Builders of model cars, boats and aircraft need a low-priced steering or rudder servo that drops into the bay their kit already has. We want a standard-size analog RC servo: it takes the receiver's pulses, turns its output to the matching angle and holds it there against the linkage. It must survive a jammed wheel or rudder, because that is how cheap servos usually die.

We make components on our own lines and buy in what others make better. We expect to sell 100,000 a year. Cost matters a great deal, so routine assembly should need no adjustment beyond setting neutral. Use is outdoors in dust, from -10 °C, but not in water.

The body drops through the panel lead end first. The output stands on the body's centreline, 10 mm from one end. Owners also fit their own horns, so the spline is fixed.

| Need | Target or limit |
|---|---|
| Supply | 4.8 to 6.0 V from the receiver |
| Torque at 6 V | 0.78 N m (8 kg cm) at stall, a third of it lasting |
| Speed at 6 V | 400°/s unloaded |
| Input at stall, 6 V | 10.4 W |
| Command | 50 pulses a second, neutral at 1500 µs; at least 40° each way at 1000 and 2000 µs |
| Runaway | never past 110° from neutral |
| Play at the horn | at most 1° |
| Panel | opening 41.2 x 20.5 mm; grommet holes 4.5 mm, at 49.5 x 10 mm |
| Room from panel face | 31 mm below, 23 mm above, horn included |
| Output | 25-tooth spline, 5.9 mm across; M3 screw |
| Linkage | 1.4 mm wire, about 7.5 mm from the axis |
| Lead | at least 220 mm, three-way plug at 2.54 mm pitch |
| Mass without lead | target 52 g, limit 65 g |

## Design

**What a jammed linkage does**

1. **Stall is the sizing case.** At 0.78 N m, a rod 7.5 mm from the axis pulls with 0.78 / 0.0075 = 104 N, about 6 mm above the case. Gears, pins, bearings and plastic seats must all take that. The lasting load is 0.26 N m, which is mainly a question of motor heat.

**Getting 209:1 into a 20 mm wide case**

2. **Motor: the widest can that fits.** The opening allows a case 20 mm wide. Walls of 1.3 mm leave 17.6 mm at the open rim and, with draft, about 17.2 mm at the deck, so I take a 17 x 18 mm brushed iron-core motor and stand it upright at the end away from the output. It turns 15,500 rpm at 6 V and has 3.3 Ω. Behind bridge and lead it should draw 1.73 A at stall and give 5.7 mN m.

3. **Four meshes, not three.** The meshes are 11:53, 11:53, 12:36 and 11:33, together 209:1. With an assumed 66% efficiency, stall gives 0.0057 x 209 x 0.66 = 0.79 N m. 400°/s asks for 66.7 x 209 = 13,900 rpm, which leaves the motor about 10% for drag. Three meshes would need nearly 6:1 each. In this width the last wheel would then have module 0.25, and its 11-tooth pinion only 0.15 mm of metal between tooth root and a 2.03 mm bore.

4. **Three axes in one line.** They lie 11 and 9.6 mm apart. The first and third gears share the centre pin. The second wheel is 16.3 mm across in a room 17.7 mm wide, so its axis can move only 0.7 mm sideways. It therefore goes straight above the motor's shaft, on a pin carried by a small bridge over the motor pinion. The second gear is hollow underneath and covers the bridge. Wheels that pass each other are 0.4 mm apart.

5. **Steel for the loaded gears.** The last mesh carries 0.78 / 0.00825 = 95 N over 3.9 mm of width. At module 0.5 that is about 120 MPa in the tooth root (95 / (3.9 x 0.5), times a form factor of 2.5), roughly twice what acetal stands. Flank pressure is about 1,150 MPa (473 x √(95 / (3.9 x 5.5) x 4/3)), so the four gears after the motor pinion are 16MnCr5, case-hardened. The motor pinion sees 3.5 N and can be brass.

6. **Pins of 2 mm, held at both ends.** At stall, friction not counted, the centre pin takes 95 N from the last mesh and 36 N from the one before, in the same direction. Over 12 mm between seat centres that bends it to less than 500 MPa, which a hardened pin carries. The gears run on it directly, greased, in 2.03 mm bores.

**Holding the output straight**

7. **Two 6 x 10 x 3 mm ball bearings, 9.4 mm apart.** The lower sits inside the output gear, on a hollow boss of the deck; the upper sits in the cover's tower. Rod pull and tooth load together give at most 170 N below and 220 N above. Plain bushes would be cheaper, but 220 N on 6 x 3 mm is 12 MPa on a sliding surface, and the wear would show as play at the horn.

8. **The boss gives way to the first wheel.** It has a flat 2.6 mm from its axis, which leaves 0.27 mm to the wheel's tips. The flat also takes a piece out of the bearing's seat. At deck level 170 N bends the boss to about 22 MPa, its ribs not counted.

**Knowing the angle, and ending it**

9. **A potentiometer directly under the output.** Its blade passes through the boss into a slot in the output gear. Four small ribs in the slot leave 1.94 mm for a 2.0 mm blade, so the sensor adds no play. It covers 220°; the output turns 186°.

10. **Hard stops at ±93°.** A dog on the output gear meets two lugs in the cover, face to face. Stall puts 0.78 / 0.0062 = 126 N on about 5.5 mm², or 23 MPa. The lugs are 3.6 mm thick and run into roof and side wall.

11. **Feedback that cannot be reversed by the motor.** A reversed motor would drive itself into a stop. A peg under the deck enters the can's face, so the motor fits one way round only. The potentiometer's outer wires cross on their way to the board, and their colours must be followed.

12. **A jam that lasts is to get a third of the drive.** The stall timer that does this is not in the model yet and must be added to the board before release. Stalled at 1.73 A, the motor turns 1.73² x 3.3 = 9.9 W into heat, which would go on as long as the jam. Unloaded, the output crosses its 186° in 0.47 s, so 2 s of drive one way, for more than 7 ms of each 20 ms, mean a stall or an overload. The lasting load takes only 20 x 0.26 / 0.79 = 6.6 ms and does not start the 2 s, so full torque stays at hand for a gust or a sharper turn. After the 2 s a timer lets the bridge on for at most 7 ms of each 20 ms, until a pulse calls for less or for the other way. That leaves 0.79 x 0.35 = 0.28 N m and 9.9 x 0.35 = 3.5 W. It is just above the lasting load, so that a timer 5% short still leaves 0.26 N m. The timer acts on the gates' signals; a sensing resistor in the motor's circuit would take some of the 1% of torque to spare.

**A case that opens from both sides**

13. **Three mouldings.** The gears are fitted from above, motor and electronics from below, with a deck between. A two-part case would bury one of the two rooms. Four 2 x 30 mm screws run from the lid through the body and reach 5.5 mm into the cover, where they form their own thread. Stepped lips are there against dust; there is no gasket.

14. **Horn.** A 21 mm acetal disc has twelve 1.5 mm holes, 7.5 and 8.3 mm from the axis. It is pushed on the spline and held by an M3 x 6 screw.

**Making 100,000 a year**

- *Case parts, PA6-GF30, injection moulded.* The side walls of body and cover are 1.0 to 1.3 mm, with draft on most faces. The bridge is open toward the first wheel, which reaches in to the motor pinion; the core for the motor's nose forms its inside.
- *Horn (acetal) and strain relief (TPE), injection moulded.*
- *Steel gears, metal injection moulded.* A hob cannot run out between a pinion and the larger wheel beside it; a mould forms both in one piece. Pin bores are reamed before hardening. The output gear's two bearing fits are ground in one holding.
- *Motor pinion, turned and hobbed.* It is pressed on the shaft's knurl.
- *Board, FR4, 0.8 mm.* It carries comparators, logic gates and a MOSFET bridge, with the parts toward the lid; the stall timer has still to join them. The motor's tags are soldered straight into it.
- *Bought:* motor, potentiometer, bearings, pins, screws, and the 250 mm lead with its plug.

**Assembly**

1. Screw the potentiometer, with its wires, under the deck.
2. Slide the first gear sideways under the bridge; press in both pins.
3. Press the pinion on the motor. Push the motor up, the pinion passing through the nose's seat, and fit its two screws from above.
4. Thread the strain relief onto the lead. Solder lead and potentiometer wires with the board outside, then put the board in and solder the motor's tags.
5. Fit the lower bearing and the second gear, then the output gear with the potentiometer at mid-travel and the dog toward the near end wall, then the third gear; grease them.
6. Push the upper bearing into the cover and lower the cover on.
7. Set neutral with the trimmer at 1500 µs; close the lid and drive the four screws.
8. Push on the horn and fit its screw.

For service the horn comes off first; the same four screws then free the cover and the last three gears. Motor and board are soldered together, so replacing either means unsoldering.

**Check against the brief**

| Target | Verdict |
|---|---|
| Supply 4.8 to 6.0 V | To be tested at both ends |
| 0.78 N m at stall | To be tested; 0.79 N m worked out. The upper bearing sees 220 N, over its static rating of 218 N: a stronger bearing or a wider spacing is needed before release |
| 0.26 N m lasting | To be tested for motor heat; the winding's temperature at 3.3 W must be worked out first |
| Survives a jam | To be tested. Once the board has its stall timer, it cuts the motor's heat after 2 s from 9.9 to 3.5 W, against 3.3 W for 0.26 N m lasting; whether the motor bears that for long is open, as for the lasting load. Short jams, the 2 s before the cut, and steering to and fro against a jam, which starts the 2 s anew, are to be tested too |
| 400°/s | To be tested; about 0.148 s per 60° expected |
| 10.4 W at stall | To be tested; 1.73 A x 6 V = 10.4 W, no margin, so the tolerance on the motor's 3.3 Ω must be settled with its maker |
| 40° each way | To be tested; about 44° and 49° expected |
| Never past 110° | Stops at 93°; their strength when hit at full speed is to be tested |
| Play 1° | To be tested; about 0.8° expected |
| Panel opening | Met by the rigid body, 40.9 x 20.2 mm in 41.2 x 20.5 mm. The output is placed as asked, on the centreline and 20.35 - 10.35 = 10 mm from the end. The rubber lead exit stands 5.1 mm out and must be bent or tilted through |
| Grommet holes 4.5 mm, at 49.5 x 10 mm | Met, drawn at these sizes |
| 31 mm below, 23 mm above | Met: 28.0 mm, and 20.4 mm to the horn screw's head |
| Spline, M3, linkage | Met: 25 teeth, 5.9 mm across; M3 thread; 1.5 mm holes for the 1.4 mm wire, 7.5 mm from the axis |
| Lead at least 220 mm | Met, 250 mm, with a three-way plug at 2.54 mm |
| Mass | Target of 52 g missed, limit of 65 g met: case 14, motor 16, gears, pins and bearings 18, electronics and horn 5, screws 4, about 57 g. Will the buyer take 57 g? Saving 5 g would mean a smaller motor or thinner steel gears, at the cost of torque or strength |
| Dust, -10 °C | To be tested |
| No adjustment but neutral | To be tested; the trimmer is meant to be the only setting |
| Low cost | Not costed |

Two more weak spots stay open. The small gear bores are not ground after hardening, so first samples must be measured, and the reamer's size corrected if the bores have moved. The control loop suits ordinary analog receivers and would hunt at the 333 pulses a second meant for digital servos, which the instructions must rule out.

design.py (build123d, millimetres) builds the pieces and their assembly, and ends with product, the parts list, where each made piece names the folder of its shop programs. Its other words: bodies: what moves as one, the first standing still; joins: how the copies of a body hold; joints: a tree, each at 0 in the pose drawn; stops: copies that meet at the end of a range; couples: gears, screws, belts and cables; cables: drawn only; order: each copy with the way it comes from, and how far; show: about six seconds of the product at work; yearly: how many are made in a year; spec: the ratings, loads, sizes and flows of such a product; drives: what moves each axis; tools: tool points with their payload. Part 1 of 2:

FILE: design.py
"""Standard-size analog RC servo with metal gears and two ball bearings."""

from math import acos, cos, pi, radians, sin, tan
from typing import NamedTuple

from build123d import *


# ---------------------------------------------------------------- case, outside
CASE_L, CASE_W, CORNER_R = 40.7, 20.0, 0.7
LID_H, SEAM_Z, LEDGE_Z, TOP_Z = 4.0, 25.8, 35.9, 39.9
DRAFT, COVER_DRAFT, LID_DRAFT = 0.5, 1.5, 4.0
LID_BEVEL, SEAM_BEVEL, TAB_EDGE_R = 15, 0.15, 0.15
TAB_Z, TAB_T, TAB_SPAN, TAB_R, EDGE_R = 28.0, 2.8, 55.2, 1.0, 0.25
MOUNT_L, MOUNT_W, MOUNT_D, MOUNT_SLOT = 49.5, 10.0, 4.5, 2.8  # standard servo bay, for rubber grommets
TAB_RIB_W, TAB_RIB_H, TAB_RIB_L = 1.8, 1.0, 4.4
NOSE_Y, NOSE_SWEEP, NOSE_SLOPE, NOSE_R, EDGE_CHAMFER = -21.6, 28, 50, 5.0, 0.5
VALLEY_W, VALLEY_SLOPE, VALLEY_FLANK, VALLEY_R = 6.0, 20, 35, 6.0
TOWER_D, TOWER_TOP_D, TOWER_Z = 17.4, 14.0, 41.5
DIMPLE_Y, DIMPLE_D, DIMPLE_FLOOR_D, DIMPLE_DEPTH, PIP_D = -7.1, 2.4, 1.6, 0.4, 0.9
SCREW_X, SCREW_Y, RELIEF_R, RELIEF_H, SCREW_HEAD_D = 7.7, 18.0, 2.3, 1.3, 3.5

# ---------------------------------------------------------------- horn
HORN_D, HORN_T, HORN_TOP_Z = 21.0, 1.9, 47.3
HORN_ROW_R, HORN_HOLE_PITCH, HORN_HOLE_D = 7.5, 3.55, 1.5
RING_D, RING_BORE, RING_H = 7.5, 6.0, 0.5
GROOVE_D, GROOVE_DEPTH, HORN_RIBS, HORN_RIB_T = 9.3, 1.1, 8, 0.45
NOTCH_ANGLE, NOTCH_R, NOTCH_DEPTH = -62, 6.0, 0.45
HUB_D, HUB_Z, HUB_FILLET, HORN_FLOOR = 9.6, 41.8, 1.2, 0.8


# ---------------------------------------------------------------- gear train
class Gear(NamedTuple):
    module: float
    teeth: int
    shift: float
    pressure_angle: float = 20
    backlash: float = 0.02

    @property
    def tip_d(self):
        return self.module * (self.teeth + 2 + 2 * self.shift)

    @property
    def root_d(self):
        return self.module * (self.teeth - 2.5 + 2 * self.shift)


def centres(pinion, wheel):
    return pinion.module * (pinion.teeth + wheel.teeth) / 2


SHIFT = 0.4
# The fine meshes have 0.08 of backlash, for the errors of seats and teeth; the last two, which the horn feels, have 0.04
FINE_PINION, FINE_WHEEL = Gear(0.3, 11, SHIFT), Gear(0.3, 53, -SHIFT, backlash=0.06)  # first two meshes
PINION_2, WHEEL_3 = Gear(0.4, 12, SHIFT), Gear(0.4, 36, -SHIFT)  # third mesh
PINION_3, OUTPUT_WHEEL = Gear(0.5, 11, SHIFT), Gear(0.5, 33, -SHIFT)  # last mesh
SPLINE, SPLINE_ROOT_D = Gear(0.22, 25, -0.1, 30, 0), 5.1  # 25T servo spline, 5.9 across
FINE_RATIO = FINE_WHEEL.teeth / FINE_PINION.teeth
THIRD_RATIO, LAST_RATIO = WHEEL_3.teeth / PINION_2.teeth, OUTPUT_WHEEL.teeth / PINION_3.teeth  # 209:1 in all
TRAVEL = 93  # from neutral to each stop, 10 beyond what the shortest pulse asks for

OUTPUT_Y = 10.35
CENTRE_Y = OUTPUT_Y - centres(PINION_3, OUTPUT_WHEEL)
MOTOR_Y = CENTRE_Y - centres(FINE_PINION, FINE_WHEEL)

DECK_Z, DECK_T = 26.5, 2.5
UNDER_DECK_Z = DECK_Z - DECK_T
WHEEL_1_Z, WHEEL_1_W, GEAR_1_L = 26.7, 1.0, 3.2
WHEEL_2_Z, WHEEL_2_W, DRUM_D, DRUM_H, CUP_D, CUP_DEPTH = 28.1, 1.4, 10.0, 5.7, 8.4, 3.65
WHEEL_3_Z = 34.2
MOTOR_PINION_Z, MOTOR_PINION_L = 25.8, 2.1
TRAIN_TOP_Z, END_PLAY = 36.5, 0.2  # each gear rests on what is under it; wheels that pass each other are 0.4 apart
GEAR_2_SEAT_Z, GEAR_3_Z = WHEEL_2_Z + CUP_DEPTH, WHEEL_1_Z + GEAR_1_L
GEAR_2_L, GEAR_3_L, WHEEL_3_W = TRAIN_TOP_Z - WHEEL_2_Z, TRAIN_TOP_Z - GEAR_3_Z, TRAIN_TOP_Z - WHEEL_3_Z
WHEEL_3_PHASE = 180 / WHEEL_3.teeth
PIN_D, RUNNING_BORE = 2.0, 2.03  # 2 mm is the smallest reamed bore
CENTRE_PIN_Z, CENTRE_PIN_L, END_PIN_Z, END_PIN_L = 24.7, 14, 29.3, 9
BREAK, LEAD_IN = 0.1, 0.3

# ---------------------------------------------------------------- output gear and bearings
OUTPUT_Z, OUTPUT_W, SHOULDER_D, SPLINE_L, SHAFT_TOP_Z = 29.8, 4.0, 6.7, 3.6, 45.2
BEARING_BORE, BEARING_D, BEARING_W = 6, 10, 3  # two MR106ZZ, static rating 218 N
LOWER_Z, UPPER_Z, GEAR_HUB_D = 28.1, 37.5, 12.4  # 9.4 apart; a stall on the rod loads them with 170 N and 220 N at most
SLIDE_FIT = 0.01  # the case grips the standing rings, and the output gear slides into the turning ones by hand
LOWER_SEAT_D, JOURNAL_D = BEARING_D + SLIDE_FIT, BEARING_BORE - SLIDE_FIT
RING_RELIEF, RELIEF_D = 0.2, 8.6  # the shoulders touch one ring only
SLOT_W, SLOT_L, SLOT_DEPTH, SLOT_FUNNEL = 2.1, 3.8, 5.4, 0.5  # takes the potentiometer's blade
SLOT_RIB_D, SLOT_RIB_PITCH, SLOT_BITE = 0.5, 1.6, 0.03  # four ribs bite into the blade's flats and leave no play
DOG_R, DOG_T, DOG_H = 7.3, 2.0, 3.2  # meets the cover's stop lugs face to face
HORN_SCREW_D, HORN_SCREW_L, TAP_DRILL_D, TAP_DEPTH, TAP_DRILL_DEPTH = 3, 6, 2.5, 6.2, 7.4  # M3
SPLINE_GRIP = 0.03  # the horn is pushed on and stays

# ---------------------------------------------------------------- motor, potentiometer, board, lead
MOTOR_D, MOTOR_L, NOSE_D, NOSE_H, TAIL_D, TAIL_H, MOTOR_SHAFT_D = 17.0, 18.0, 5.0, 1.6, 4.6, 1.2, 1.5
KNURL_RIDGES, KNURL_W, KNURL_H = 8, 0.1, 0.05  # they cut into a sixth of the pinion's bore, so that its rim stays elastic
KEY_R, KEY_D, KEY_H = 5.5, 1.4, 1.0  # a peg of the deck enters the can's face, so the motor's plus tag can lie on one side only
MOTOR_SCREW_X, MOTOR_SCREW_D, MOTOR_SCREW_L, MOTOR_THREAD = 6.0, 1.6, 4, 2.4  # M1.6
MOTOR_SCREW_Z, MOTOR_HEAD_ROOM_D = DECK_Z - 0.3, 3.4  # the heads are sunk, so that 1.8 of thread engages
TAG_X, TAG_W, TAG_T, TAG_L = 5.6, 1.2, 0.3, 1.8
POT_W, POT_H, BUSH_D, BUSH_H, POT_SHAFT_D, BLADE_T = 11.0, 5.0, 5.0, 1.2, 3.0, 2.0
EAR_REACH, EAR_W, EAR_T, POT_SCREW_L = 7.7, 4.2, 1.2, 6
LUG_PITCH, LUG_REACH, LUG_L = 2.5, 4.5, 2.0
POT_Z, EAR_Y = UNDER_DECK_Z - POT_H, OUTPUT_Y - EAR_REACH
BOARD_T, BOARD_GAP, BOARD_END_Y, TAIL_HOLE_D, TAG_HOLE_D, WIRE_HOLE_D = 0.8, 0.25, 17.9, 5.0, 1.5, 0.9
CAN_GAP = 0.3  # keeps the motor's can off the tracks
BOARD_TOP_Z = UNDER_DECK_Z - MOTOR_L - CAN_GAP
PAD_PITCH, LEAD_PAD_Y, POT_PAD_Y = 2.2, 14.2, 11.8
LEAD_PADS = [(k * PAD_PITCH, LEAD_PAD_Y) for k in (-1, 0, 1)]  # ground, supply, signal
POT_PADS = [(k * PAD_PITCH, POT_PAD_Y) for k in (-1, 0, 1)]  # 3.3 V, wiper, ground
LEAD_D, LEAD_L, POT_WIRE_D = 1.3, 250, 0.8  # 22 and 28 AWG
NECK_W, NECK_H, FLANGE, FLANGE_T, BOOT_L, BOOT_TAPER = 6.0, 2.8, 0.6, 1.0, 5.0, 8  # strain relief
LEAD_NOTCH_H, LEAD_GRIP = 2.4, 0.2  # the case squeezes the neck by 14%, and the passage is tight on the lead
UNIT_GAP = 0.05  # between the standing and the turning part of a bought unit
PLUG_L, PLUG_W, PLUG_H, PLUG_PITCH, CRIMP_DEPTH = 14.0, 7.9, 2.7, 2.54, 3.0  # JR servo plug

# ---------------------------------------------------------------- case, inside
COVER_WALL, BODY_WALL, ROOF, LID_FLOOR, FIT = 1.15, 1.2, 1.3, 1.1, 0.1
COVER_POST_R, BODY_POST_R, LID_POST_R, ROOM_FILLET = 2.0, 2.1, 3.2, 0.6  # round the case screws
SCREW_D, SCREW_L, SCREW_CLEAR_D, PILOT_D, PILOT_DEPTH = 2.0, 30, 2.2, 1.6, 8.5
LIP_T, LIP_DRAFT, RIB_T, PARTITION_T, LEDGE_RIB_YS, LEDGE_RIB_OUT = 0.85, 3, 0.9, 0.9, (-2.0, 6.5), 1.0
PIN_BOSS_D, SEAT_BOSS_D, SHAFT_HOLE_D = 4.2, 12.4, 6.4
PIN_GRIP, RING_GRIP, SEAT_LEAD_IN = 0.02, 0.04, 0.15
PILOT_FIT = 0.02  # centres the motor's nose and the potentiometer's bush
PIN_SEAT_D, NOSE_SEAT_D = PIN_D - PIN_GRIP, NOSE_D + PILOT_FIT
BRIDGE_D, BRIDGE_ROOF_D, BRIDGE_FRONT, BRIDGE_ROOM_Z, BRIDGE_TOP_Z = 7.7, 4.7, 1.25, 28.4, 29.8
POCKET_D, PARTITION_Y, PARTITION_Z, POT_PAD_D, INSIDE_R = 17.5, -4.2, 18.0, 8.0, 0.35
BOSS_D, BOSS_FLAT, BOSS_BORE, BOSS_RIB_L, BOSS_RIB_H = 6.9, 2.6, 3.2, 7.0, 1.2
STOP_LUG_T, STOP_LUG_R, STOP_LUG_Z, STOP_ROOT_R = 3.6, 5.1, 34.2, 0.5

SCREWS = [(x, y) for y in (-SCREW_Y, SCREW_Y) for x in (-SCREW_X, SCREW_X)]
MOTOR_SCREWS = [(x, MOTOR_Y) for x in (-MOTOR_SCREW_X, MOTOR_SCREW_X)]
MOTOR_TAGS = [(x, MOTOR_Y) for x in (TAG_X, -TAG_X)]  # plus, minus
MOTOR_KEY, NOSE_TOP_Z = (0, MOTOR_Y - KEY_R), UNDER_DECK_Z + NOSE_H
BODY_MID_Z, BOSS_TOP_Z = (LID_H + SEAM_Z) / 2, LOWER_Z + BEARING_W - BREAK
BODY_FLARE = (BODY_MID_Z - LID_H) * tan(radians(DRAFT))  # the body has the case's size at half its height, and widens toward its open rim
WALL_IN_Y, WALL_OUT_Y = CASE_L / 2 - BODY_WALL, CASE_L / 2 + BODY_FLARE
ON_BASE = (Align.CENTER, Align.CENTER, Align.MIN)


# ================================================================ shared features
def level(z):
    return Plane.XY.offset(z)


def polar(r, angle):
    return r * cos(angle), r * sin(angle)


def taper(d0, d1, z0, z1, at=((0, 0),), mode=Mode.ADD):
    """Upright cones or cylinders, d0 across at z0 and d1 at z1."""
    (low, d_low), (high, d_high) = sorted([(z0, d0), (z1, d1)])
    with Locations(*[(x, y, low) for x, y in at]):
        if d0 == d1:
            Cylinder(d0 / 2, high - low, align=ON_BASE, mode=mode)
        else:
            Cone(d_low / 2, d_high / 2, high - low, align=ON_BASE, mode=mode)


def boss(d, tip_z, root_z, at=((0, 0),), draft=DRAFT):
    """Bosses that are d across at the tip and widen toward the root."""
    taper(d, d + 2 * abs(root_z - tip_z) * tan(radians(draft)), tip_z, root_z, at)


def bore(d, mouth_z, end_z, at=((0, 0),), draft=0.0, lead_in=0.0):
    """Holes that are d across at the end and widen toward the mouth."""
    mouth_d = d + 2 * abs(end_z - mouth_z) * tan(radians(draft))
    taper(mouth_d, d, mouth_z, end_z, at, Mode.SUBTRACT)
    if lead_in:
        inward = 1 if end_z > mouth_z else -1
        taper(mouth_d + 2 * lead_in, mouth_d - 2 * lead_in, mouth_z, mouth_z + 2 * inward * lead_in, at, Mode.SUBTRACT)


def drafted(plan, height, angle, mode=Mode.ADD, end_r=0.0):
    """Extrudes a level sketch up or down; a positive angle leans its sides inward, and end_r rounds the far end."""
    way = Vector(0, 0, 1 if height > 0 else -1)
    for face in plan.faces():
        prism = Solid.extrude(face, way * abs(height))
        sides = [f for f in prism.faces() if abs(f.normal_at().Z) < 0.5]
        prism = prism.draft(sides, Plane(face.center(), z_dir=way), angle)
        if end_r:
            prism = prism.fillet(end_r, prism.faces().sort_by(Axis((0, 0, 0), way))[-1].edges())
        add(prism, mode=mode)


def turned(*outline):
    """A half section through (diameter, z) corners, to be revolved about z."""
    with BuildSketch(Plane.XZ) as section:
        Polygon(*[(d / 2, z) for d, z in outline], align=None)
    return section.sketch


def flank(gear, low_d, high_d, steps):
    """(radius, half angle) along an involute flank; inside the base circle it runs radially."""
    alpha = radians(gear.pressure_angle)
    pitch_d = gear.module * gear.teeth
    base_d = pitch_d * cos(alpha)
    thick = gear.module * (pi / 2 + 2 * gear.shift * tan(alpha)) - gear.backlash
    points = []
    for k in range(steps + 1):
        d = low_d + (high_d - low_d) * k / steps
        angle = acos(min(base_d / d, 1))
        points.append((d / 2, thick / pitch_d + tan(alpha) - alpha - tan(angle) + angle))
    return points


def toothed(gear):
    """A gear's outline with rounded roots, and a tooth on +x."""
    root_r, blend, pitch = gear.root_d / 2, gear.module / 3, 2 * pi / gear.teeth
    side = flank(gear, gear.root_d + 2 * blend, gear.tip_d, 5)
    heel = side[0][1] + blend / root_r
    root_fillet = [(root_r, heel), (root_r + 0.3 * blend, heel - 0.65 * blend / root_r), side[0]]
    with BuildLine() as tooth:
        for way in (-1, 1):
            ThreePointArc(*[polar(r, way * a) for r, a in root_fillet])
            Spline(*[polar(r, way * a) for r, a in side])
        ThreePointArc(*[polar(gear.tip_d / 2, way * side[-1][1]) for way in (-1, 0, 1)])
        ThreePointArc(*[polar(root_r, a) for a in (heel, pitch / 2, pitch - heel)])
    rim = Wire([edge.rotate(Axis.Z, k * 360 / gear.teeth) for k in range(gear.teeth) for edge in tooth.edges()])
    with BuildSketch() as outline:
        add(Face(rim))
    return outline.sketch


def spline_outline(minor_d, tight=0.0):
    """Corners of the 25T servo spline above a diameter, so much smaller on tips and flanks."""
    side = flank(SPLINE._replace(backlash=tight), minor_d, SPLINE.tip_d - tight, 2)
    tooth = [(r, -a) for r, a in side] + [(side[-1][0], 0)] + side[::-1]
    return [polar(r, 2 * pi * k / SPLINE.teeth + a) for k in range(SPLINE.teeth) for r, a in tooth]


def footprint(z, inset=0.0):
    with BuildSketch(level(z)) as plan:
        RectangleRounded(CASE_W - 2 * inset, CASE_L - 2 * inset, CORNER_R - inset)
    return plan.sketch


def corner_posts(r):
    """Four corner blocks, each rounded about its case screw."""
    reach = 10
    with BuildSketch() as posts:
        with GridLocations(2 * (SCREW_X - r) + reach, 2 * (SCREW_Y - r) + reach, 2, 2):
            RectangleRounded(reach, reach, r)
    return posts.sketch


def room(z, wall, post_r):
    """The inside of the case in plan: within the walls, less the corner posts."""
    with BuildSketch(level(z)) as plan:
        Rectangle(CASE_W - 2 * wall, CASE_L - 2 * wall)
        add(corner_posts(post_r), mode=Mode.SUBTRACT)
        on_wall = lambda v: abs(v.X) > CASE_W / 2 - wall - 0.01 or abs(v.Y) > CASE_L / 2 - wall - 0.01
        fillet([v for v in plan.vertices() if on_wall(v)], ROOM_FILLET)
    return plan.sketch


# ================================================================ gear cover
def shoulder_cut(inset=0.0):
    """What lies above the right half of the cover: flat top, rounded brow, swept-back slope."""
    ahead = Vector(*polar(1, radians(NOSE_SWEEP - 90)))
    foot = Vector(0, NOSE_Y) - ahead * inset / sin(radians(NOSE_SLOPE))
    run = lambda z: (LEDGE_Z - z) / tan(radians(NOSE_SLOPE))
    top, low, sky = TOP_Z - inset, LEDGE_Z - ROOF - 3, TOP_Z + 5
    with BuildPart() as cut:
        with BuildSketch(Plane(foot, x_dir=ahead, z_dir=ahead.cross(Vector(0, 0, 1)))) as profile:
            Polygon((run(low), low), (20, low), (20, sky), (-60, sky), (-60, top), (run(top), top), align=None)
            fillet(profile.vertices().sort_by_distance((run(top), top))[0], NOSE_R - inset)
        extrude(amount=40, both=True)
    return cut.part


def valley_cut(inset=0.0):
    """The ramp with leaning flanks that is sunk between the two shoulders of the nose."""
    slope, depth = radians(VALLEY_SLOPE), 3
    brow_y = -CASE_L / 2 + 1.5 * EDGE_R + (TOP_Z - LEDGE_Z) / tan(slope)
    top = TOP_Z - inset
    start = (0, brow_y + 2, top)
    half = CASE_W if inset else VALLEY_W / 2
    lean = depth * tan(radians(VALLEY_FLANK))
    with BuildPart() as cut:
        with BuildLine() as floor:
            FilletPolyline(start, (0, brow_y, top), (0, -CASE_L / 2 - 1, top - (brow_y + CASE_L / 2 + 1) * tan(slope)), radius=VALLEY_R)
        with BuildSketch(Plane(start, x_dir=(1, 0, 0), z_dir=(0, -1, 0))):
            Polygon((-half, 0), (half, 0), (half + lean, depth), (-half - lean, depth), align=None)
        sweep(path=floor.wire())
    return cut.part


def cover_hump():
    """The cover above its ledge, with the chamfer along both sides."""
    with BuildPart() as hump:
        with BuildSketch(level(TAB_Z)) as plan:
            Rectangle(CASE_W, CASE_L)
        drafted(plan.sketch, TOP_Z + 1 - TAB_Z, COVER_DRAFT)
        split(bisect_by=Plane.YZ)
        add(shoulder_cut(), mode=Mode.SUBTRACT)
        side = hump.faces().sort_by(Axis.X)[-1]
        chamfer([e for e in side.edges() if e.center().Z > LEDGE_Z and e.center().Y < CASE_L / 2 - 1], EDGE_CHAMFER)
        mirror(about=Plane.YZ)
        fillet(hump.edges().filter_by(Axis.X).group_by(Axis.Z)[-1], EDGE_R)
        add(valley_cut(), mode=Mode.SUBTRACT)
        drafted(footprint(TAB_Z), TOP_Z + 1 - TAB_Z, COVER_DRAFT, Mode.INTERSECT)
    return hump.part


def stop_lug():
    """The right stop lug: a block that hangs from the roof, and blends into the side wall before and behind."""
    wall_x = CASE_W / 2 - COVER_WALL
    with BuildPart() as lug:
        with BuildSketch(level(STOP_LUG_Z)) as plan:
            with Locations(Location((0, OUTPUT_Y), 90 - TRAVEL)), Locations((STOP_LUG_R, -DOG_T / 2)):
                Rectangle(wall_x - STOP_LUG_R + COVER_WALL / 3, STOP_LUG_T, align=(Align.MIN, Align.MAX))
            with Locations((wall_x, OUTPUT_Y)):
                Rectangle(COVER_WALL / 2, 4 * STOP_LUG_T, align=(Align.MIN, Align.CENTER))
            fillet(plan.vertices().filter_by_position(Axis.X, wall_x - 0.01, wall_x + 0.01).sort_by(Axis.Y)[1:3], STOP_ROOT_R + BREAK)
        drafted(plan.sketch, TOP_Z - ROOF / 2 - STOP_LUG_Z, -DRAFT)
    return lug.part


def cover_room():
    """The gear room, which follows the nose at the roof's thickness and leaves the two stop lugs standing."""
    with BuildPart() as space:
        drafted(room(SEAM_Z, COVER_WALL, COVER_POST_R), TOP_Z - SEAM_Z, DRAFT)
        split(bisect_by=Plane.YZ)
        add(shoulder_cut(ROOF), mode=Mode.SUBTRACT)
        add(stop_lug(), mode=Mode.SUBTRACT)
        mirror(about=Plane.YZ)
        add(valley_cut(ROOF), mode=Mode.SUBTRACT)
        ceiling = [face for face in space.faces() if face.normal_at().Z > 0.3 and abs(face.center().Z - STOP_LUG_Z) > 0.01]
        fillet([edge for edge in space.edges() if sum(edge in face.edges() for face in ceiling) == 1], INSIDE_R)
    return space.part


def make_gear_cover():
    output, pins = [(0, OUTPUT_Y)], [(0, CENTRE_Y), (0, MOTOR_Y)]
    roof_z, tab_top = TOP_Z - ROOF, TAB_Z + TAB_T
    with BuildPart() as cover:
        extrude(footprint(SEAM_Z), amount=TAB_Z - SEAM_Z)
        drafted(footprint(TAB_Z), LEDGE_Z - TAB_Z, COVER_DRAFT)
        fillet(cover.edges().group_by(Axis.Z)[-1], EDGE_R)
        add(cover_hump())
        taper(TOWER_D, TOWER_TOP_D, TOP_Z, TOWER_Z, output)

        # Mounting tabs with open keyholes and a middle rib
        with BuildSketch(level(TAB_Z)) as tabs:
            RectangleRounded(CASE_W, TAB_SPAN, TAB_R)
            with GridLocations(MOUNT_W, MOUNT_L, 2, 2):
                Circle(MOUNT_D / 2, mode=Mode.SUBTRACT)
            with GridLocations(MOUNT_W, MOUNT_L + MOUNT_D, 2, 2):
                Rectangle(MOUNT_SLOT, MOUNT_D, mode=Mode.SUBTRACT)
            fillet([v for v in tabs.vertices() if abs(v.Y) > MOUNT_L / 2 and abs(v.X) < CASE_W / 2 - 2 * TAB_R], EDGE_R)
        drafted(tabs.sketch, TAB_T, COVER_DRAFT, end_r=TAB_EDGE_R)
        with BuildPart() as rib:
            with BuildSketch(level(tab_top)):
                SlotOverall(CASE_L + 2 * TAB_RIB_L, TAB_RIB_W, rotation=90)
            extrude(amount=TAB_RIB_H)
            fillet(rib.edges().group_by(Axis.Z)[-1], TAB_RIB_H / 2)

        # Dimple with its pip
        taper(DIMPLE_D, DIMPLE_FLOOR_D, TOP_Z, TOP_Z - DIMPLE_DEPTH, [(0, DIMPLE_Y)], Mode.SUBTRACT)
        boss(PIP_D, TOP_Z - DIMPLE_DEPTH / 2, TOP_Z - DIMPLE_DEPTH, [(0, DIMPLE_Y)], draft=10)

        # Gear room with the stop lugs, and its bosses
        add(cover_room(), mode=Mode.SUBTRACT)
        boss(SEAT_BOSS_D, UPPER_Z, roof_z + 0.5, output, COVER_DRAFT)
        boss(PIN_BOSS_D, TRAIN_TOP_Z + END_PLAY, roof_z + 0.02, pins, COVER_DRAFT)

        # Seats of the upper bearing and the gear pins, and pilots for the case screws
        bore(BEARING_D - RING_GRIP, UPPER_Z, UPPER_Z + BEARING_W, output, lead_in=SEAT_LEAD_IN)
        bore(RELIEF_D, UPPER_Z, UPPER_Z + BEARING_W + RING_RELIEF, output)
        bore(SHAFT_HOLE_D, UPPER_Z, TOWER_Z, output)
        for pin, pin_top in zip(pins, (CENTRE_PIN_Z + CENTRE_PIN_L, END_PIN_Z + END_PIN_L)):
            bore(PIN_SEAT_D, TRAIN_TOP_Z + END_PLAY, pin_top + END_PLAY, [pin], lead_in=SEAT_LEAD_IN)
        bore(PILOT_D - 2 * PILOT_DEPTH * tan(radians(DRAFT)), SEAM_Z, SEAM_Z + PILOT_DEPTH, SCREWS, DRAFT, LEAD_IN)
    return cover.part


# ================================================================ middle body
def motor_end(grow):
    """The motor's end of the body in plan: up to the partition, which follows the can and then runs straight to both walls."""
    with BuildSketch() as end:
        with Locations((0, MOTOR_Y)):
            Circle(POCKET_D / 2 + grow)
        with Locations((0, PARTITION_Y + grow)):
            Rectangle(CASE_W + 2, CASE_L, align=(Align.CENTER, Align.MAX))
        fillet([v for v in end.vertices() if abs(v.X) < CASE_W / 2], 2 * PARTITION_T - grow)
    return end.sketch


def make_middle_body():
    output, motor, centre, ear = ([(0, y)] for y in (OUTPUT_Y, MOTOR_Y, CENTRE_Y, EAR_Y))
    with BuildPart() as body:
        drafted(footprint(LID_H, -BODY_FLARE), SEAM_Z - LID_H, DRAFT)
        chamfer(body.edges().group_by(Axis.Z)[-1], SEAM_BEVEL)

        # The deck stands up into the cover and locates it
        extrude(room(SEAM_Z, COVER_WALL + FIT, COVER_POST_R + FIT), amount=DECK_Z - SEAM_Z)
        chamfer(body.edges().group_by(Axis.Z)[-1], LEAD_IN)

        # From below: the open room, and beyond it the electronics bay and the motor's pocket with its key
        drafted(room(LID_H, BODY_WALL, BODY_POST_R), PARTITION_Z - LID_H, DRAFT, Mode.SUBTRACT)
        with BuildSketch(level(LID_H)) as bay:
            add(room(0, BODY_WALL, BODY_POST_R))
            add(motor_end(PARTITION_T), mode=Mode.SUBTRACT)
            fillet([v for v in bay.vertices().group_by(Axis.Y)[0] if abs(v.X) > MOTOR_D / 2], ROOM_FILLET)
        drafted(bay.sketch, DECK_Z - ROOF - LID_H, DRAFT, Mode.SUBTRACT, INSIDE_R)
        with BuildSketch(level(LID_H)) as pocket:
            add(room(0, BODY_WALL, BODY_POST_R))
            add(motor_end(0), mode=Mode.INTERSECT)
            fillet([v for v in pocket.vertices() if abs(v.X) > MOTOR_D / 2 and v.Y > MOTOR_Y], ROOM_FILLET)
        drafted(pocket.sketch, UNDER_DECK_Z - LID_H, DRAFT, Mode.SUBTRACT, INSIDE_R)
        boss(POT_PAD_D, UNDER_DECK_Z, DECK_Z - ROOF, output, 30)
        boss(KEY_D - LEAD_IN, UNDER_DECK_Z - KEY_H, UNDER_DECK_Z, [MOTOR_KEY], 8)

        # Four ribs that the board lies against, and the boss of the potentiometer's screw
        with BuildSketch(level(BOARD_TOP_Z)) as ledges:
            with Locations(*[(0, y) for y in LEDGE_RIB_YS]), GridLocations(CASE_W - 2 * BODY_WALL - LEDGE_RIB_OUT + 0.4, 0, 2, 1):
                Rectangle(LEDGE_RIB_OUT + 0.4, RIB_T)
        drafted(ledges.sketch, SEAM_Z - BOARD_TOP_Z, -DRAFT)
        with BuildSketch(level(POT_Z + EAR_T)) as post:
            with Locations(*ear):
                Circle(SCREW_D)
                Rectangle(RIB_T, EAR_Y - CENTRE_Y + 0.3, align=(Align.CENTER, Align.MAX))
        drafted(post.sketch, SEAM_Z - POT_Z - EAR_T, -DRAFT)
        with BuildSketch(level(UNDER_DECK_Z)) as pad:
            with Locations(*centre):
                SlotOverall(2 * PIN_BOSS_D, PIN_BOSS_D, rotation=90)
                with Locations((0, -PARTITION_T / 2)):
                    Rectangle(CASE_W, CASE_W, align=(Align.CENTER, Align.MAX), mode=Mode.SUBTRACT)
        drafted(pad.sketch, SEAM_Z - UNDER_DECK_Z, -DRAFT)
        bore(PILOT_D - 0.1, POT_Z + EAR_T, POT_Z + POT_SCREW_L + 0.6, ear, DRAFT, LEAD_IN)

        # Bridge that carries the end pin over the motor pinion, open toward the first wheel
        with BuildSketch(level(DECK_Z)) as bridge:
            with Locations(*motor):
                Circle(BRIDGE_D / 2)
                with Locations((0, BRIDGE_FRONT)):
                    Rectangle(BRIDGE_D, BRIDGE_D, align=(Align.CENTER, Align.MIN), mode=Mode.SUBTRACT)
                Circle(BRIDGE_ROOF_D / 2)
        drafted(bridge.sketch, BRIDGE_TOP_Z - DECK_Z, DRAFT)
        boss(PIN_BOSS_D, GEAR_2_SEAT_Z, BRIDGE_TOP_Z, motor, COVER_DRAFT)
        bore(PIN_SEAT_D, GEAR_2_SEAT_Z, END_PIN_Z, motor, lead_in=SEAT_LEAD_IN)
        bore(NOSE_SEAT_D, UNDER_DECK_Z, NOSE_TOP_Z, motor, lead_in=LEAD_IN)
        taper(NOSE_SEAT_D, NOSE_SEAT_D - BREAK, NOSE_TOP_Z, BRIDGE_ROOM_Z, motor, Mode.SUBTRACT)
        bore(MOTOR_SCREW_D + 0.2, DECK_Z, UNDER_DECK_Z, MOTOR_SCREWS)
        bore(MOTOR_HEAD_ROOM_D, DECK_Z, MOTOR_SCREW_Z, MOTOR_SCREWS, LID_DRAFT)

        # Thrust pad and seat of the centre pin
        boss(PIN_BOSS_D, WHEEL_1_Z, DECK_Z, centre, 10)
        bore(PIN_SEAT_D, WHEEL_1_Z, CENTRE_PIN_Z, centre, lead_in=SEAT_LEAD_IN)

        # Ribbed hollow boss for the lower bearing, flat toward the first wheel
        with BuildPart() as stud:
            spigot_d = BEARING_BORE + RING_GRIP
            with Locations(*output):
                add(revolve(turned((0, DECK_Z), (BOSS_D + BREAK, DECK_Z), (BOSS_D, LOWER_Z), (spigot_d, LOWER_Z), (spigot_d, BOSS_TOP_Z - LEAD_IN),
                                   (spigot_d - LEAD_IN, BOSS_TOP_Z), (0, BOSS_TOP_Z)), Axis.Z, mode=Mode.PRIVATE))
            split(bisect_by=Plane((0, OUTPUT_Y - BOSS_FLAT, DECK_Z), z_dir=(0, 1, -tan(radians(DRAFT)))))
        with BuildSketch(Plane.XZ) as gusset:
            Polygon((0, 0), (BOSS_RIB_L, 0), (BOSS_RIB_L, 0.5), (BOSS_D / 2 + 0.5, BOSS_RIB_H), (0, BOSS_RIB_H), align=None)
        rib = extrude(gusset.sketch, amount=RIB_T / 2, both=True, mode=Mode.PRIVATE)
        with Locations((0, OUTPUT_Y, DECK_Z)), PolarLocations(0, 3, 0, 180, endpoint=True):
            add(rib)
        bore(BOSS_BORE, UNDER_DECK_Z, BOSS_TOP_Z, output, DRAFT)
        bore(BUSH_D + PILOT_FIT, UNDER_DECK_Z, UNDER_DECK_Z + BUSH_H + BREAK, output, lead_in=LEAD_IN)

        # Case screw holes, cored from both ends, and the notch for the lead
        bore(SCREW_CLEAR_D, LID_H, BODY_MID_Z, SCREWS, DRAFT)
        bore(SCREW_CLEAR_D, SEAM_Z, BODY_MID_Z, SCREWS, DRAFT)
        with Locations((0, WALL_IN_Y, LID_H)):
            Box(NECK_W, 4, LEAD_NOTCH_H, mode=Mode.SUBTRACT)
    return body.part


# ================================================================ bottom lid
def make_bottom_lid():
    lip_top = BOARD_TOP_Z - BOARD_T - END_PLAY
    with BuildPart() as lid:
        drafted(footprint(LID_H, -BODY_FLARE), RELIEF_H - LID_H, LID_DRAFT)
        chamfer(lid.edges().group_by(Axis.Z)[-1], SEAM_BEVEL)
        drafted(lid.faces().sort_by(Axis.Z)[0], -RELIEF_H, LID_BEVEL)
        extrude(corner_posts(RELIEF_R), amount=RELIEF_H, mode=Mode.SUBTRACT)

        # Lip that enters the body and stands just under the board's edge, and the tray within it
        drafted(room(LID_H, BODY_WALL + FIT, BODY_POST_R + FIT), lip_top - LID_H, LIP_DRAFT)
        with BuildSketch(level(lip_top)) as tray:
            Rectangle(CASE_W - 2 * (BODY_WALL + FIT + LIP_T), CASE_L - 2 * (BODY_WALL + FIT + LIP_T))
            with Locations(*SCREWS):
                Circle(LID_POST_R, mode=Mode.SUBTRACT)
            fillet(tray.vertices(), ROOM_FILLET)
        drafted(tray.sketch, LID_FLOOR - lip_top, COVER_DRAFT, Mode.SUBTRACT, INSIDE_R)
        bore(SCREW_CLEAR_D, LID_H, RELIEF_H, SCREWS)

        # Notch and flange pocket for the strain relief
        with Locations((0, WALL_IN_Y, LID_H - LEAD_NOTCH_H / 2)):
            Box(NECK_W, 4, LID_H, align=ON_BASE, mode=Mode.SUBTRACT)
        with Locations((0, WALL_IN_Y, LID_H - NECK_H / 2 - FLANGE - BREAK)):
            Box(NECK_W + 2 * (FLANGE + BREAK), 2, LID_H, align=(Align.CENTER, Align.MAX, Align.MIN), mode=Mode.SUBTRACT)
    return lid.part


# ================================================================ horn
HORN_H, SOCKET_DEPTH = HORN_TOP_Z - HUB_Z, SHAFT_TOP_Z - HUB_Z


def make_horn():
    under, seat = HORN_H - HORN_T, SOCKET_DEPTH + HORN_FLOOR
    floor, ring_top = HORN_H - GROOVE_DEPTH, HORN_H + RING_H
    clear_d = HORN_SCREW_D + 0.2
    with BuildPart() as horn:
        revolve(turned(
            (0, 0), (HUB_D - LEAD_IN, 0), (HUB_D, under), (HORN_D, under), (HORN_D - BREAK, HORN_H), (GROOVE_D, HORN_H), (GROOVE_D - BREAK, floor),
            (RING_D + BREAK, floor), (RING_D, ring_top), (RING_BORE, ring_top), (RING_BORE - 2 * BREAK, seat), (0, seat)), Axis.Z)
        rings = lambda z: horn.edges().filter_by(GeomType.CIRCLE).filter_by_position(Axis.Z, z - 0.01, z + 0.01).sort_by(SortBy.RADIUS)
        fillet(rings(under)[0], HUB_FILLET)
        fillet(rings(floor), EDGE_R)

        # Ribs that slope from the ring down to the disc
        with BuildSketch(Plane.XZ) as web:
            Polygon((RING_D / 2 - BREAK, floor), (GROOVE_D / 2, floor), (GROOVE_D / 2, HORN_H), (RING_D / 2 - BREAK, ring_top), align=None)
        rib = extrude(web.sketch, amount=HORN_RIB_T / 2, both=True, mode=Mode.PRIVATE)
        with PolarLocations(0, HORN_RIBS):
            add(rib)

        # Four rows of three linkage holes, and the notch in the rim
        with BuildSketch(level(under)) as holes:
            with PolarLocations(HORN_ROW_R, 4), GridLocations(0, HORN_HOLE_PITCH, 1, 3):
                Circle(HORN_HOLE_D / 2)
            with PolarLocations(HORN_D / 2 - NOTCH_DEPTH + NOTCH_R, 1, NOTCH_ANGLE):
                Circle(NOTCH_R)
        extrude(holes.sketch, amount=HORN_T, mode=Mode.SUBTRACT)

        # Socket for the 25T servo spline, and the screw's hole
        with BuildSketch() as socket:
            Polygon(*spline_outline(SPLINE_ROOT_D + 2 * BREAK, SPLINE_GRIP), align=None)
        extrude(socket.sketch, amount=SOCKET_DEPTH, mode=Mode.SUBTRACT)
        taper(SPLINE.tip_d + LEAD_IN, SPLINE.tip_d - 3 * LEAD_IN, 0, 2 * LEAD_IN, mode=Mode.SUBTRACT)
        bore(clear_d, SOCKET_DEPTH, seat)
    return horn.part


# ================================================================ gears
def break_tips(d, z, size):
    """Chamfers teeth that are d across, at their upper end z; a negative size chamfers a lower end."""
    reach = 2 * abs(size)
    revolve(turned((d - reach, z), (d + reach, z), (d + reach, z - 2 * size)), Axis.Z, mode=Mode.SUBTRACT)


def teeth(gear, z0, z1, turn=0.0):
    """Teeth from z0 to z1, where their tips are broken to slide into mesh."""
    with BuildPart() as rim:
        extrude(toothed(gear).moved(Location((0, 0, z0), turn)), amount=z1 - z0)
        break_tips(gear.tip_d, z1, BREAK)
    return rim.part


def make_motor_pinion():
    with BuildPart() as pinion:
        add(teeth(FINE_PINION, 0, MOTOR_PINION_L))
        break_tips(FINE_PINION.tip_d, 0, -BREAK)
        bore(MOTOR_SHAFT_D, 0, MOTOR_PINION_L, lead_in=BREAK)
    return pinion.part


# Wheel and pinion of each compound gear are one case-hardened piece, which runs straight on its greased pin; nothing is pressed after reaming
def first_gear_blank():
    with BuildPart() as gear:
        add(teeth(FINE_WHEEL, 0, WHEEL_1_W))
        add(teeth(FINE_PINION, WHEEL_1_W, GEAR_1_L))
    return gear.part


def second_gear_blank():
    with BuildPart() as gear:
        add(teeth(FINE_WHEEL, 0, WHEEL_2_W))
        # The hollow drum covers the deck's bridge and lifts the pinion to the top level
        revolve(turned((0, WHEEL_2_W), (DRUM_D + BREAK, WHEEL_2_W), (DRUM_D, DRUM_H - LEAD_IN), (DRUM_D - 2 * LEAD_IN, DRUM_H), (0, DRUM_H)), Axis.Z)
        add(teeth(PINION_2, DRUM_H, GEAR_2_L))
        bore(CUP_D, 0, CUP_DEPTH, draft=DRAFT)
    return gear.part


def third_gear_blank():
    with BuildPart() as gear:
        add(teeth(WHEEL_3, 0, WHEEL_3_W, WHEEL_3_PHASE))
        add(teeth(PINION_3, WHEEL_3_W, GEAR_3_L))
    return gear.part


def reamed(blank, z0, z1):
    with BuildPart() as gear:
        add(blank)
        bore(RUNNING_BORE, z0, z1, lead_in=BREAK)
        bore(RUNNING_BORE, z1, z0, lead_in=BREAK)
    return gear.part


def make_first_gear():
    return reamed(first_gear_blank(), 0, GEAR_1_L)


def make_second_gear():
    return reamed(second_gear_blank(), CUP_DEPTH, GEAR_2_L)


def make_third_gear():
    return reamed(third_gear_blank(), 0, GEAR_3_L)


OUTPUT_L, SHOULDER_H, GEAR_HUB_L = SHAFT_TOP_Z - OUTPUT_Z, UPPER_Z - END_PLAY - OUTPUT_Z, OUTPUT_Z - LOWER_Z
SPLINE_FOOT, SEAT_FLOOR = OUTPUT_L - SPLINE_L, BEARING_W - GEAR_HUB_L
DRILL_POINT = TAP_DRILL_D / 2 / tan(radians(59))


def spline_shaft():
    """The 25T servo spline with its lead-in."""
    with BuildPart() as spline:
        with BuildSketch(level(SPLINE_FOOT)):
            Polygon(*spline_outline(SPLINE_ROOT_D), align=None)
        extrude(amount=SPLINE_L)
        break_tips(SPLINE.tip_d, OUTPUT_L, LEAD_IN)
    return spline.part


def output_gear_blank(stock=0.0):
    """The output gear without its thread, with so much stock on the diameters of its two bearing fits."""
    journal_d, mouth = JOURNAL_D + stock, SEAT_FLOOR + RING_RELIEF
    with BuildPart() as gear:
        add(spline_shaft())
        add(teeth(OUTPUT_WHEEL, 0, OUTPUT_W))
        revolve(turned((0, OUTPUT_W), (SHOULDER_D + BREAK, OUTPUT_W), (SHOULDER_D, SHOULDER_H), (journal_d, SHOULDER_H),
                       (journal_d, SPLINE_FOOT - LEAD_IN), (SPLINE.tip_d, SPLINE_FOOT), (0, SPLINE_FOOT)), Axis.Z)

        # Stop dog, and the hub that takes the lower bearing down to the first wheel
        with BuildSketch(level(OUTPUT_W)) as dog:
            with Locations((DOG_R / 2, 0)):
                RectangleRounded(DOG_R, DOG_T, EDGE_R)
        drafted(dog.sketch, DOG_H, DRAFT)
        boss(GEAR_HUB_D, -GEAR_HUB_L, 0, draft=COVER_DRAFT)
        bore(LOWER_SEAT_D - stock, -GEAR_HUB_L, SEAT_FLOOR, lead_in=LEAD_IN)
        bore(RELIEF_D, 0, mouth)

        # Ribbed slot for the potentiometer's blade, whose funnel turns the blade into line
        with BuildSketch(level(mouth)) as slot:
            RectangleRounded(SLOT_L, SLOT_W, SLOT_FUNNEL)
            with GridLocations(SLOT_RIB_PITCH, BLADE_T - 2 * SLOT_BITE + SLOT_RIB_D, 2, 2):
                Circle(SLOT_RIB_D / 2, mode=Mode.SUBTRACT)
        extrude(slot.sketch, amount=SLOT_DEPTH - mouth, mode=Mode.SUBTRACT)
        with BuildSketch(level(mouth)) as funnel:
            RectangleRounded(SLOT_L + 2 * SLOT_FUNNEL, SLOT_W + 2 * SLOT_FUNNEL, 2 * SLOT_FUNNEL)
        drafted(funnel.sketch, 2 * SLOT_FUNNEL, 35, Mode.SUBTRACT)
    return gear.part


def make_output_gear():
    drill_end = OUTPUT_L - TAP_DRILL_DEPTH
    with BuildPart() as gear:
        add(output_gear_blank())
        # M3 thread for the horn screw
        bore(HORN_SCREW_D, OUTPUT_L, OUTPUT_L - TAP_DEPTH, lead_in=BREAK)
        revolve(turned((0, OUTPUT_L), (0, drill_end - DRILL_POINT), (TAP_DRILL_D, drill_end), (TAP_DRILL_D, OUTPUT_L)), Axis.Z, mode=Mode.SUBTRACT)
    return gear.part


# ================================================================ board and strain relief
def board_outline():
    with BuildSketch() as outline:
        add(room(0, BODY_WALL + BOARD_GAP, BODY_POST_R + BOARD_GAP))
        with Locations((0, BOARD_END_Y)):
            Rectangle(CASE_W, CASE_L, align=(Align.CENTER, Align.MIN), mode=Mode.SUBTRACT)
    return outline.sketch


def on_board(points):
    """The board lies with its parts toward the lid, turned over about y."""
    return [(-x, y) for x, y in points]


def make_control_board():
    with BuildPart() as board:
        extrude(board_outline(), amount=BOARD_T)
        bore(TAIL_HOLE_D, 0, BOARD_T, [(0, MOTOR_Y)])
        bore(TAG_HOLE_D, 0, BOARD_T, on_board(MOTOR_TAGS))
        bore(WIRE_HOLE_D, 0, BOARD_T, on_board(LEAD_PADS + POT_PADS))
    return board.part


WALL_T = WALL_OUT_Y - WALL_IN_Y


def lead_way(y):
    """The passage for the three-core flat lead."""
    with BuildSketch(Plane.XZ.offset(-y)) as way:
        SlotOverall(3 * LEAD_D - LEAD_GRIP, LEAD_D - LEAD_GRIP)
    return way.sketch


def make_strain_relief():
    with BuildPart() as relief:
        with BuildSketch(Plane.XZ):
            RectangleRounded(NECK_W + 2 * FLANGE, NECK_H + 2 * FLANGE, FLANGE)
        extrude(amount=FLANGE_T)
        with BuildSketch(Plane.XZ):
            Rectangle(NECK_W, NECK_H)
        extrude(amount=-WALL_T - FIT)
        with BuildSketch(Plane.XZ.offset(-WALL_T - FIT)):
            RectangleRounded(NECK_W + 2 * FLANGE, NECK_H + 2 * FLANGE, 2 * FLANGE)
        extrude(amount=-BOOT_L, taper=BOOT_TAPER)
        extrude(lead_way(0), amount=2 * BOOT_L, both=True, mode=Mode.SUBTRACT)
    return relief.part


# ================================================================ bought parts
def make_motor():
    with BuildPart() as can:
        revolve(turned(
            (0, NOSE_H), (NOSE_D - LEAD_IN, NOSE_H), (NOSE_D, NOSE_H - LEAD_IN), (NOSE_D, 0), (MOTOR_D - 1, 0), (MOTOR_D, -0.5),
            (MOTOR_D, -MOTOR_L), (TAIL_D, -MOTOR_L), (TAIL_D, -MOTOR_L - TAIL_H), (0, -MOTOR_L - TAIL_H)), Axis.Z)
        bore(MOTOR_SHAFT_D + UNIT_GAP, NOSE_H, -MOTOR_L - 0.5)
        bore(MOTOR_D - 5, -3, -MOTOR_L + 2)
        bore(MOTOR_SCREW_D, 0, -MOTOR_THREAD, [(x, 0) for x, _ in MOTOR_SCREWS])
        bore(KEY_D + 2 * FIT, 0, -2 * KEY_H, [(0, -KEY_R)])
        with Locations(*[(x, 0, -MOTOR_L - TAG_L) for x, _ in MOTOR_TAGS]):
            Box(TAG_T, TAG_W, TAG_L, align=ON_BASE)
    return can.part


def make_motor_rotor():
    """Armature, commutator, and the shaft with its knurled end."""
    seat = MOTOR_PINION_Z - UNDER_DECK_Z
    with BuildPart() as rotor:
        taper(MOTOR_SHAFT_D, MOTOR_SHAFT_D, -MOTOR_L - 0.4, seat + MOTOR_PINION_L)
        with BuildSketch(level(seat)):
            with PolarLocations(MOTOR_SHAFT_D / 2, KNURL_RIDGES):
                Rectangle(4 * KNURL_H, KNURL_W)
            Circle(MOTOR_SHAFT_D / 2 + KNURL_H, mode=Mode.INTERSECT)
        extrude(amount=MOTOR_PINION_L - LEAD_IN)
        taper(MOTOR_D - 5.6, MOTOR_D - 5.6, -MOTOR_L + 5, -3.1)
        taper(NOSE_D, NOSE_D, -MOTOR_L + 2.1, -MOTOR_L + 5)
    return rotor.part


def make_potentiometer():
    with BuildPart() as pot:
        with BuildSketch():
            RectangleRounded(POT_W, POT_W, 1.5)
        extrude(amount=POT_H)
        taper(BUSH_D, BUSH_D, POT_H, POT_H + BUSH_H)
        with BuildSketch():
            SlotCenterPoint((0, -EAR_REACH / 2), (0, -EAR_REACH), EAR_W)
        extrude(amount=EAR_T)
        bore(SCREW_CLEAR_D, 0, EAR_T, [(0, -EAR_REACH)])
        bore(POT_SHAFT_D + UNIT_GAP, POT_H + BUSH_H, 1)
        bore(POT_W - 3, 3, 1)
        with Locations((0, LUG_REACH, -LUG_L)), GridLocations(LUG_PITCH, 0, 3, 1):
            Box(1, TAG_T, LUG_L, align=ON_BASE)
    return pot.part


def make_potentiometer_shaft():
    blade_z, top = BOSS_TOP_Z - POT_Z, OUTPUT_Z + SLOT_DEPTH - LEAD_IN - POT_Z
    with BuildPart() as shaft:
        revolve(turned((0, 1.05), (POT_W - 3.4, 1.05), (POT_W - 3.4, 2.95), (POT_SHAFT_D, 2.95), (POT_SHAFT_D, top), (0, top)), Axis.Z)
        with Locations((0, 0, blade_z)), GridLocations(0, BLADE_T + POT_SHAFT_D, 1, 2):
            Box(POT_SHAFT_D + 1, POT_SHAFT_D, SLOT_DEPTH, align=ON_BASE, mode=Mode.SUBTRACT)
        chamfer(shaft.edges().group_by(Axis.Z)[-1], LEAD_IN)
    return shaft.part


def make_inner_ring(d=BEARING_BORE, outer_d=BEARING_D, width=BEARING_W):
    edge, land = 0.15, d + (outer_d - d) / 4
    with BuildPart() as ring:
        revolve(turned((d + 2 * edge, 0), (land, 0), (land, width), (d + 2 * edge, width), (d, width - edge), (d, edge)), Axis.Z)
    return ring.part


def make_outer_ring(d=BEARING_BORE, outer_d=BEARING_D, width=BEARING_W):
    edge, gap, land = 0.15, d + (outer_d - d) / 4 + UNIT_GAP, outer_d - (outer_d - d) / 4
    with BuildPart() as ring:
        revolve(turned(
            (gap, edge), (land, edge), (land, 0), (outer_d - 2 * edge, 0), (outer_d, edge), (outer_d, width - edge),
            (outer_d - 2 * edge, width), (land, width), (land, width - edge), (gap, width - edge)), Axis.Z)
    return ring.part


def make_pin(length):
    with BuildPart() as pin:
        Cylinder(PIN_D / 2, length, align=ON_BASE)
        chamfer(pin.edges().filter_by(GeomType.CIRCLE), PIN_D / 10)
    return pin.part


def pan_screw(d, length, head_d, head_h, tip_d, tip_l):
    """A pan-head screw with a cross recess."""
    rim, crown_r = 0.45 * head_h, 0.29 * head_d
    with BuildPart() as screw:
        with BuildSketch(Plane.XZ):
            with BuildLine():
                Polyline((crown_r, head_h), (0, head_h), (0, -length), (tip_d / 2, -length), (d / 2, tip_l - length), (d / 2, 0), (head_d / 2, 0), (head_d / 2, rim))
                TangentArc((head_d / 2, rim), (crown_r, head_h), tangent=(0, 1))
            make_face()
        revolve(axis=Axis.Z)
        # The recess is a cone, less four rounded lands between its wings
        with BuildPart(mode=Mode.SUBTRACT):
            taper(0.64 * head_d, 0.16 * head_d, head_h, 0.25 * head_h)
            lands = [polar(0.42 * head_d, radians(45 + 90 * k)) for k in range(4)]
            taper(0.46 * head_d, 0.62 * head_d, head_h, 0.25 * head_h, lands, Mode.SUBTRACT)
    return screw.part


def make_horn_screw():
    return pan_screw(HORN_SCREW_D, HORN_SCREW_L, 5.6, 2.4, 2.3, 0.36)


def make_motor_screw():
    return pan_screw(MOTOR_SCREW_D, MOTOR_SCREW_L, 3.2, 1.3, 1.2, 0.19)


def make_tapping_screw(length):
    return pan_screw(SCREW_D, length, SCREW_HEAD_D, RELIEF_H, 1.4, 0.6)

def make_plug():
    with BuildPart() as plug:
        Box(PLUG_L, PLUG_W, PLUG_H, align=(Align.MIN, Align.CENTER, Align.MIN))
        chamfer(plug.edges().filter_by(Axis.X).group_by(Axis.Z)[-1], 0.6)
        for x, depth, size in ((0, CRIMP_DEPTH, 1.7), (PLUG_L, -7, 0.9)):
            with BuildSketch(Plane.YZ.offset(x)):
                with Locations((0, PLUG_H / 2)), GridLocations(PLUG_PITCH, 0, 3, 1):
                    Rectangle(size, size)
            extrude(amount=depth, mode=Mode.SUBTRACT)
    return plug.part


# ================================================================ assembly
def upright(y, z, turn=0.0, x=0.0):
    return Location((x, y, z), (0, 0, turn))


def inverted(y, z, turn=0.0, x=0.0):
    return upright(y, z, turn, x) * Rotation(180, 0, 0)


IN_LINE = 90  # a tooth of each pinion points along the case
HORN_TURN = IN_LINE - 7 * 360 / SPLINE.teeth
HORN_SCREW_Z = SHAFT_TOP_Z + HORN_FLOOR

LEAD_BEND_Y, LEAD_BEND_R, COIL_X, COIL_R, COIL_TURN, TAIL_L = 26, 7, -24, 9.5, 1200, 11
COIL_Y, PLUG_TURN = LEAD_BEND_Y + LEAD_BEND_R - COIL_R, (COIL_TURN + 180) % 360
PLUG_PLACE = upright(COIL_Y, 0, PLUG_TURN, COIL_X) * Pos(TAIL_L, -COIL_R)


def lead_core(k):
    """The way of one core of the flat lead, k = -1, 0 or 1, from its pad to the plug."""
    side, ahead = k * LEAD_D, [0, 1, 0]
    way = [([*LEAD_PADS[k + 1], BOARD_TOP_Z - BOARD_T - LEAD_D / 2], ahead),
           ([side, WALL_IN_Y - FLANGE_T, LID_H], ahead), ([side, LEAD_BEND_Y, LID_H], ahead),
           ([-LEAD_BEND_R, LEAD_BEND_Y + LEAD_BEND_R + side, LID_H], [-1, 0, 0])]
    for turn in range(0, COIL_TURN + 1, 60):
        x, y = polar(COIL_R + side, radians(90 + turn))
        way.append(([COIL_X + x, COIL_Y + y, PLUG_H / 2 + LEAD_D * (COIL_TURN - turn) / 360], [*polar(1, radians(180 + turn)), 0]))
    for x in (0, CRIMP_DEPTH):
        way.append((list((PLUG_PLACE * Pos(x, -k * PLUG_PITCH, PLUG_H / 2)).position), [*polar(1, radians(PLUG_TURN)), 0]))
    return [["case", point, heading] for point, heading in way]


# The potentiometer's wires are 35 long and fold into the bay, so that they are soldered with the board 20 mm outside the body
# Seen from the horn, a counterclockwise turn takes the wiper toward lug 1 at +x, which needs the red wire's 3.3 V: the outer wires cross, each in its own loop
LOOP_R, LOOP_Y, LOOP_STEP, LOOP_TOP_Z = 2.6, 5.4, 1.3, 14.0


def potentiometer_wire(k):
    """The way of one wire, k = -1, 0 or 1, from lug 1, 2 or 3 to its pad."""
    lug_y, low_z, x = OUTPUT_Y + LUG_REACH, LOOP_TOP_Z - 2 * LOOP_R, k * PAD_PITCH
    lug_x, loop_y, across = -k * LUG_PITCH, LOOP_Y - (k + 1) * LOOP_STEP, x / (pi * LOOP_R)
    down, fore, aft = [0, 0, -1], [0, -1, 0], [0, 1, 0]
    way = [([lug_x, lug_y, POT_Z - LUG_L], down), ([lug_x, lug_y - 3, LOOP_TOP_Z], fore), ([-x / 2, loop_y, LOOP_TOP_Z], [across, -1, 0]),
           ([0, loop_y - LOOP_R, LOOP_TOP_Z - LOOP_R], [across, 0, -1]), ([x / 2, loop_y, low_z], [across, 1, 0]),
           ([x, POT_PAD_Y - LOOP_R, low_z], aft), ([x, POT_PAD_Y, low_z - LOOP_R], down), ([x, POT_PAD_Y, BOARD_TOP_Z], down)]
    return [["case", point, heading] for point, heading in way]


if __name__ == "__main__":
    case_screw, motor_screw = make_tapping_screw(SCREW_L), make_motor_screw()
    assembly = Compound(children=[
        Location() * make_middle_body(),  # Middle body-1
        Location() * make_gear_cover(),  # Gear cover-1
        Location() * make_bottom_lid(),  # Bottom lid-1
        *[inverted(y, RELIEF_H, x=x) * case_screw for x, y in SCREWS],  # Case screw
        upright(MOTOR_Y, UNDER_DECK_Z) * make_motor(),  # Motor-1
        upright(MOTOR_Y, UNDER_DECK_Z) * make_motor_rotor(),  # Motor rotor-1
        *[upright(y, MOTOR_SCREW_Z, x=x) * motor_screw for x, y in MOTOR_SCREWS],  # Motor screw
        upright(MOTOR_Y, MOTOR_PINION_Z, IN_LINE) * make_motor_pinion(),  # Motor pinion-1
        upright(CENTRE_Y, CENTRE_PIN_Z) * make_pin(CENTRE_PIN_L),  # Centre pin-1
        upright(MOTOR_Y, END_PIN_Z) * make_pin(END_PIN_L),  # End pin-1
        upright(CENTRE_Y, WHEEL_1_Z, IN_LINE) * make_first_gear(),  # First gear-1
        upright(MOTOR_Y, WHEEL_2_Z, IN_LINE) * make_second_gear(),  # Second gear-1
        inverted(CENTRE_Y, TRAIN_TOP_Z, IN_LINE) * make_third_gear(),  # Third gear-1
        upright(OUTPUT_Y, OUTPUT_Z, IN_LINE) * make_output_gear(),  # Output gear-1
        upright(OUTPUT_Y, LOWER_Z) * make_inner_ring(),  # Lower bearing inner ring-1
        upright(OUTPUT_Y, LOWER_Z) * make_outer_ring(),  # Lower bearing outer ring-1
        upright(OUTPUT_Y, UPPER_Z) * make_inner_ring(),  # Upper bearing inner ring-1
        upright(OUTPUT_Y, UPPER_Z) * make_outer_ring(),  # Upper bearing outer ring-1
        upright(OUTPUT_Y, HUB_Z, HORN_TURN) * make_horn(),  # Horn-1
        upright(OUTPUT_Y, HORN_SCREW_Z, HORN_TURN) * make_horn_screw(),  # Horn screw-1
        upright(OUTPUT_Y, POT_Z) * make_potentiometer(),  # Potentiometer-1
        upright(OUTPUT_Y, POT_Z, IN_LINE) * make_potentiometer_shaft(),  # Potentiometer shaft-1
        inverted(EAR_Y, POT_Z) * make_tapping_screw(POT_SCREW_L),  # Potentiometer screw-1
        inverted(0, BOARD_TOP_Z, 180) * make_control_board(),  # Control board-1
        upright(WALL_IN_Y, LID_H) * make_strain_relief(),  # Strain relief-1
        PLUG_PLACE * make_plug(),  # Plug-1
    ])

CASE = {"material": "PA6-GF30", "finish": "black plastic"}
STEEL = {"material": "case-hardening steel 16MnCr5", "finish": "blackened steel"}
MOTOR = "brushed DC motor 17 x 18, 6 V, 15500 rpm at 0.1 A, 3.3 ohm, stall 1.8 A 6 mN m, counterclockwise seen on the shaft, 1.5 mm shaft knurled to 1.6"
POTENTIOMETER = "rotary carbon potentiometer 5k, 220 degrees, 11 mm, 3 mm blade shaft"
BEARING = {"bought": f"ball bearing MR106ZZ {BEARING_BORE} x {BEARING_D} x {BEARING_W}", "material": "bearing steel 100Cr6", "finish": "steel"}
UP, DOWN = [0, 0, 1], [0, 0, -1]
STALL_TORQUE, SPEED = 0.78, 400  # N m and degrees a second, at 6 V
ROD_HOLE = [*(Vector(0, OUTPUT_Y, HORN_TOP_Z) + Vector(*polar(HORN_ROW_R, radians(HORN_TURN))))]
CASE_SCREWS = [f"Case screw-{k + 1}" for k in range(len(SCREWS))]
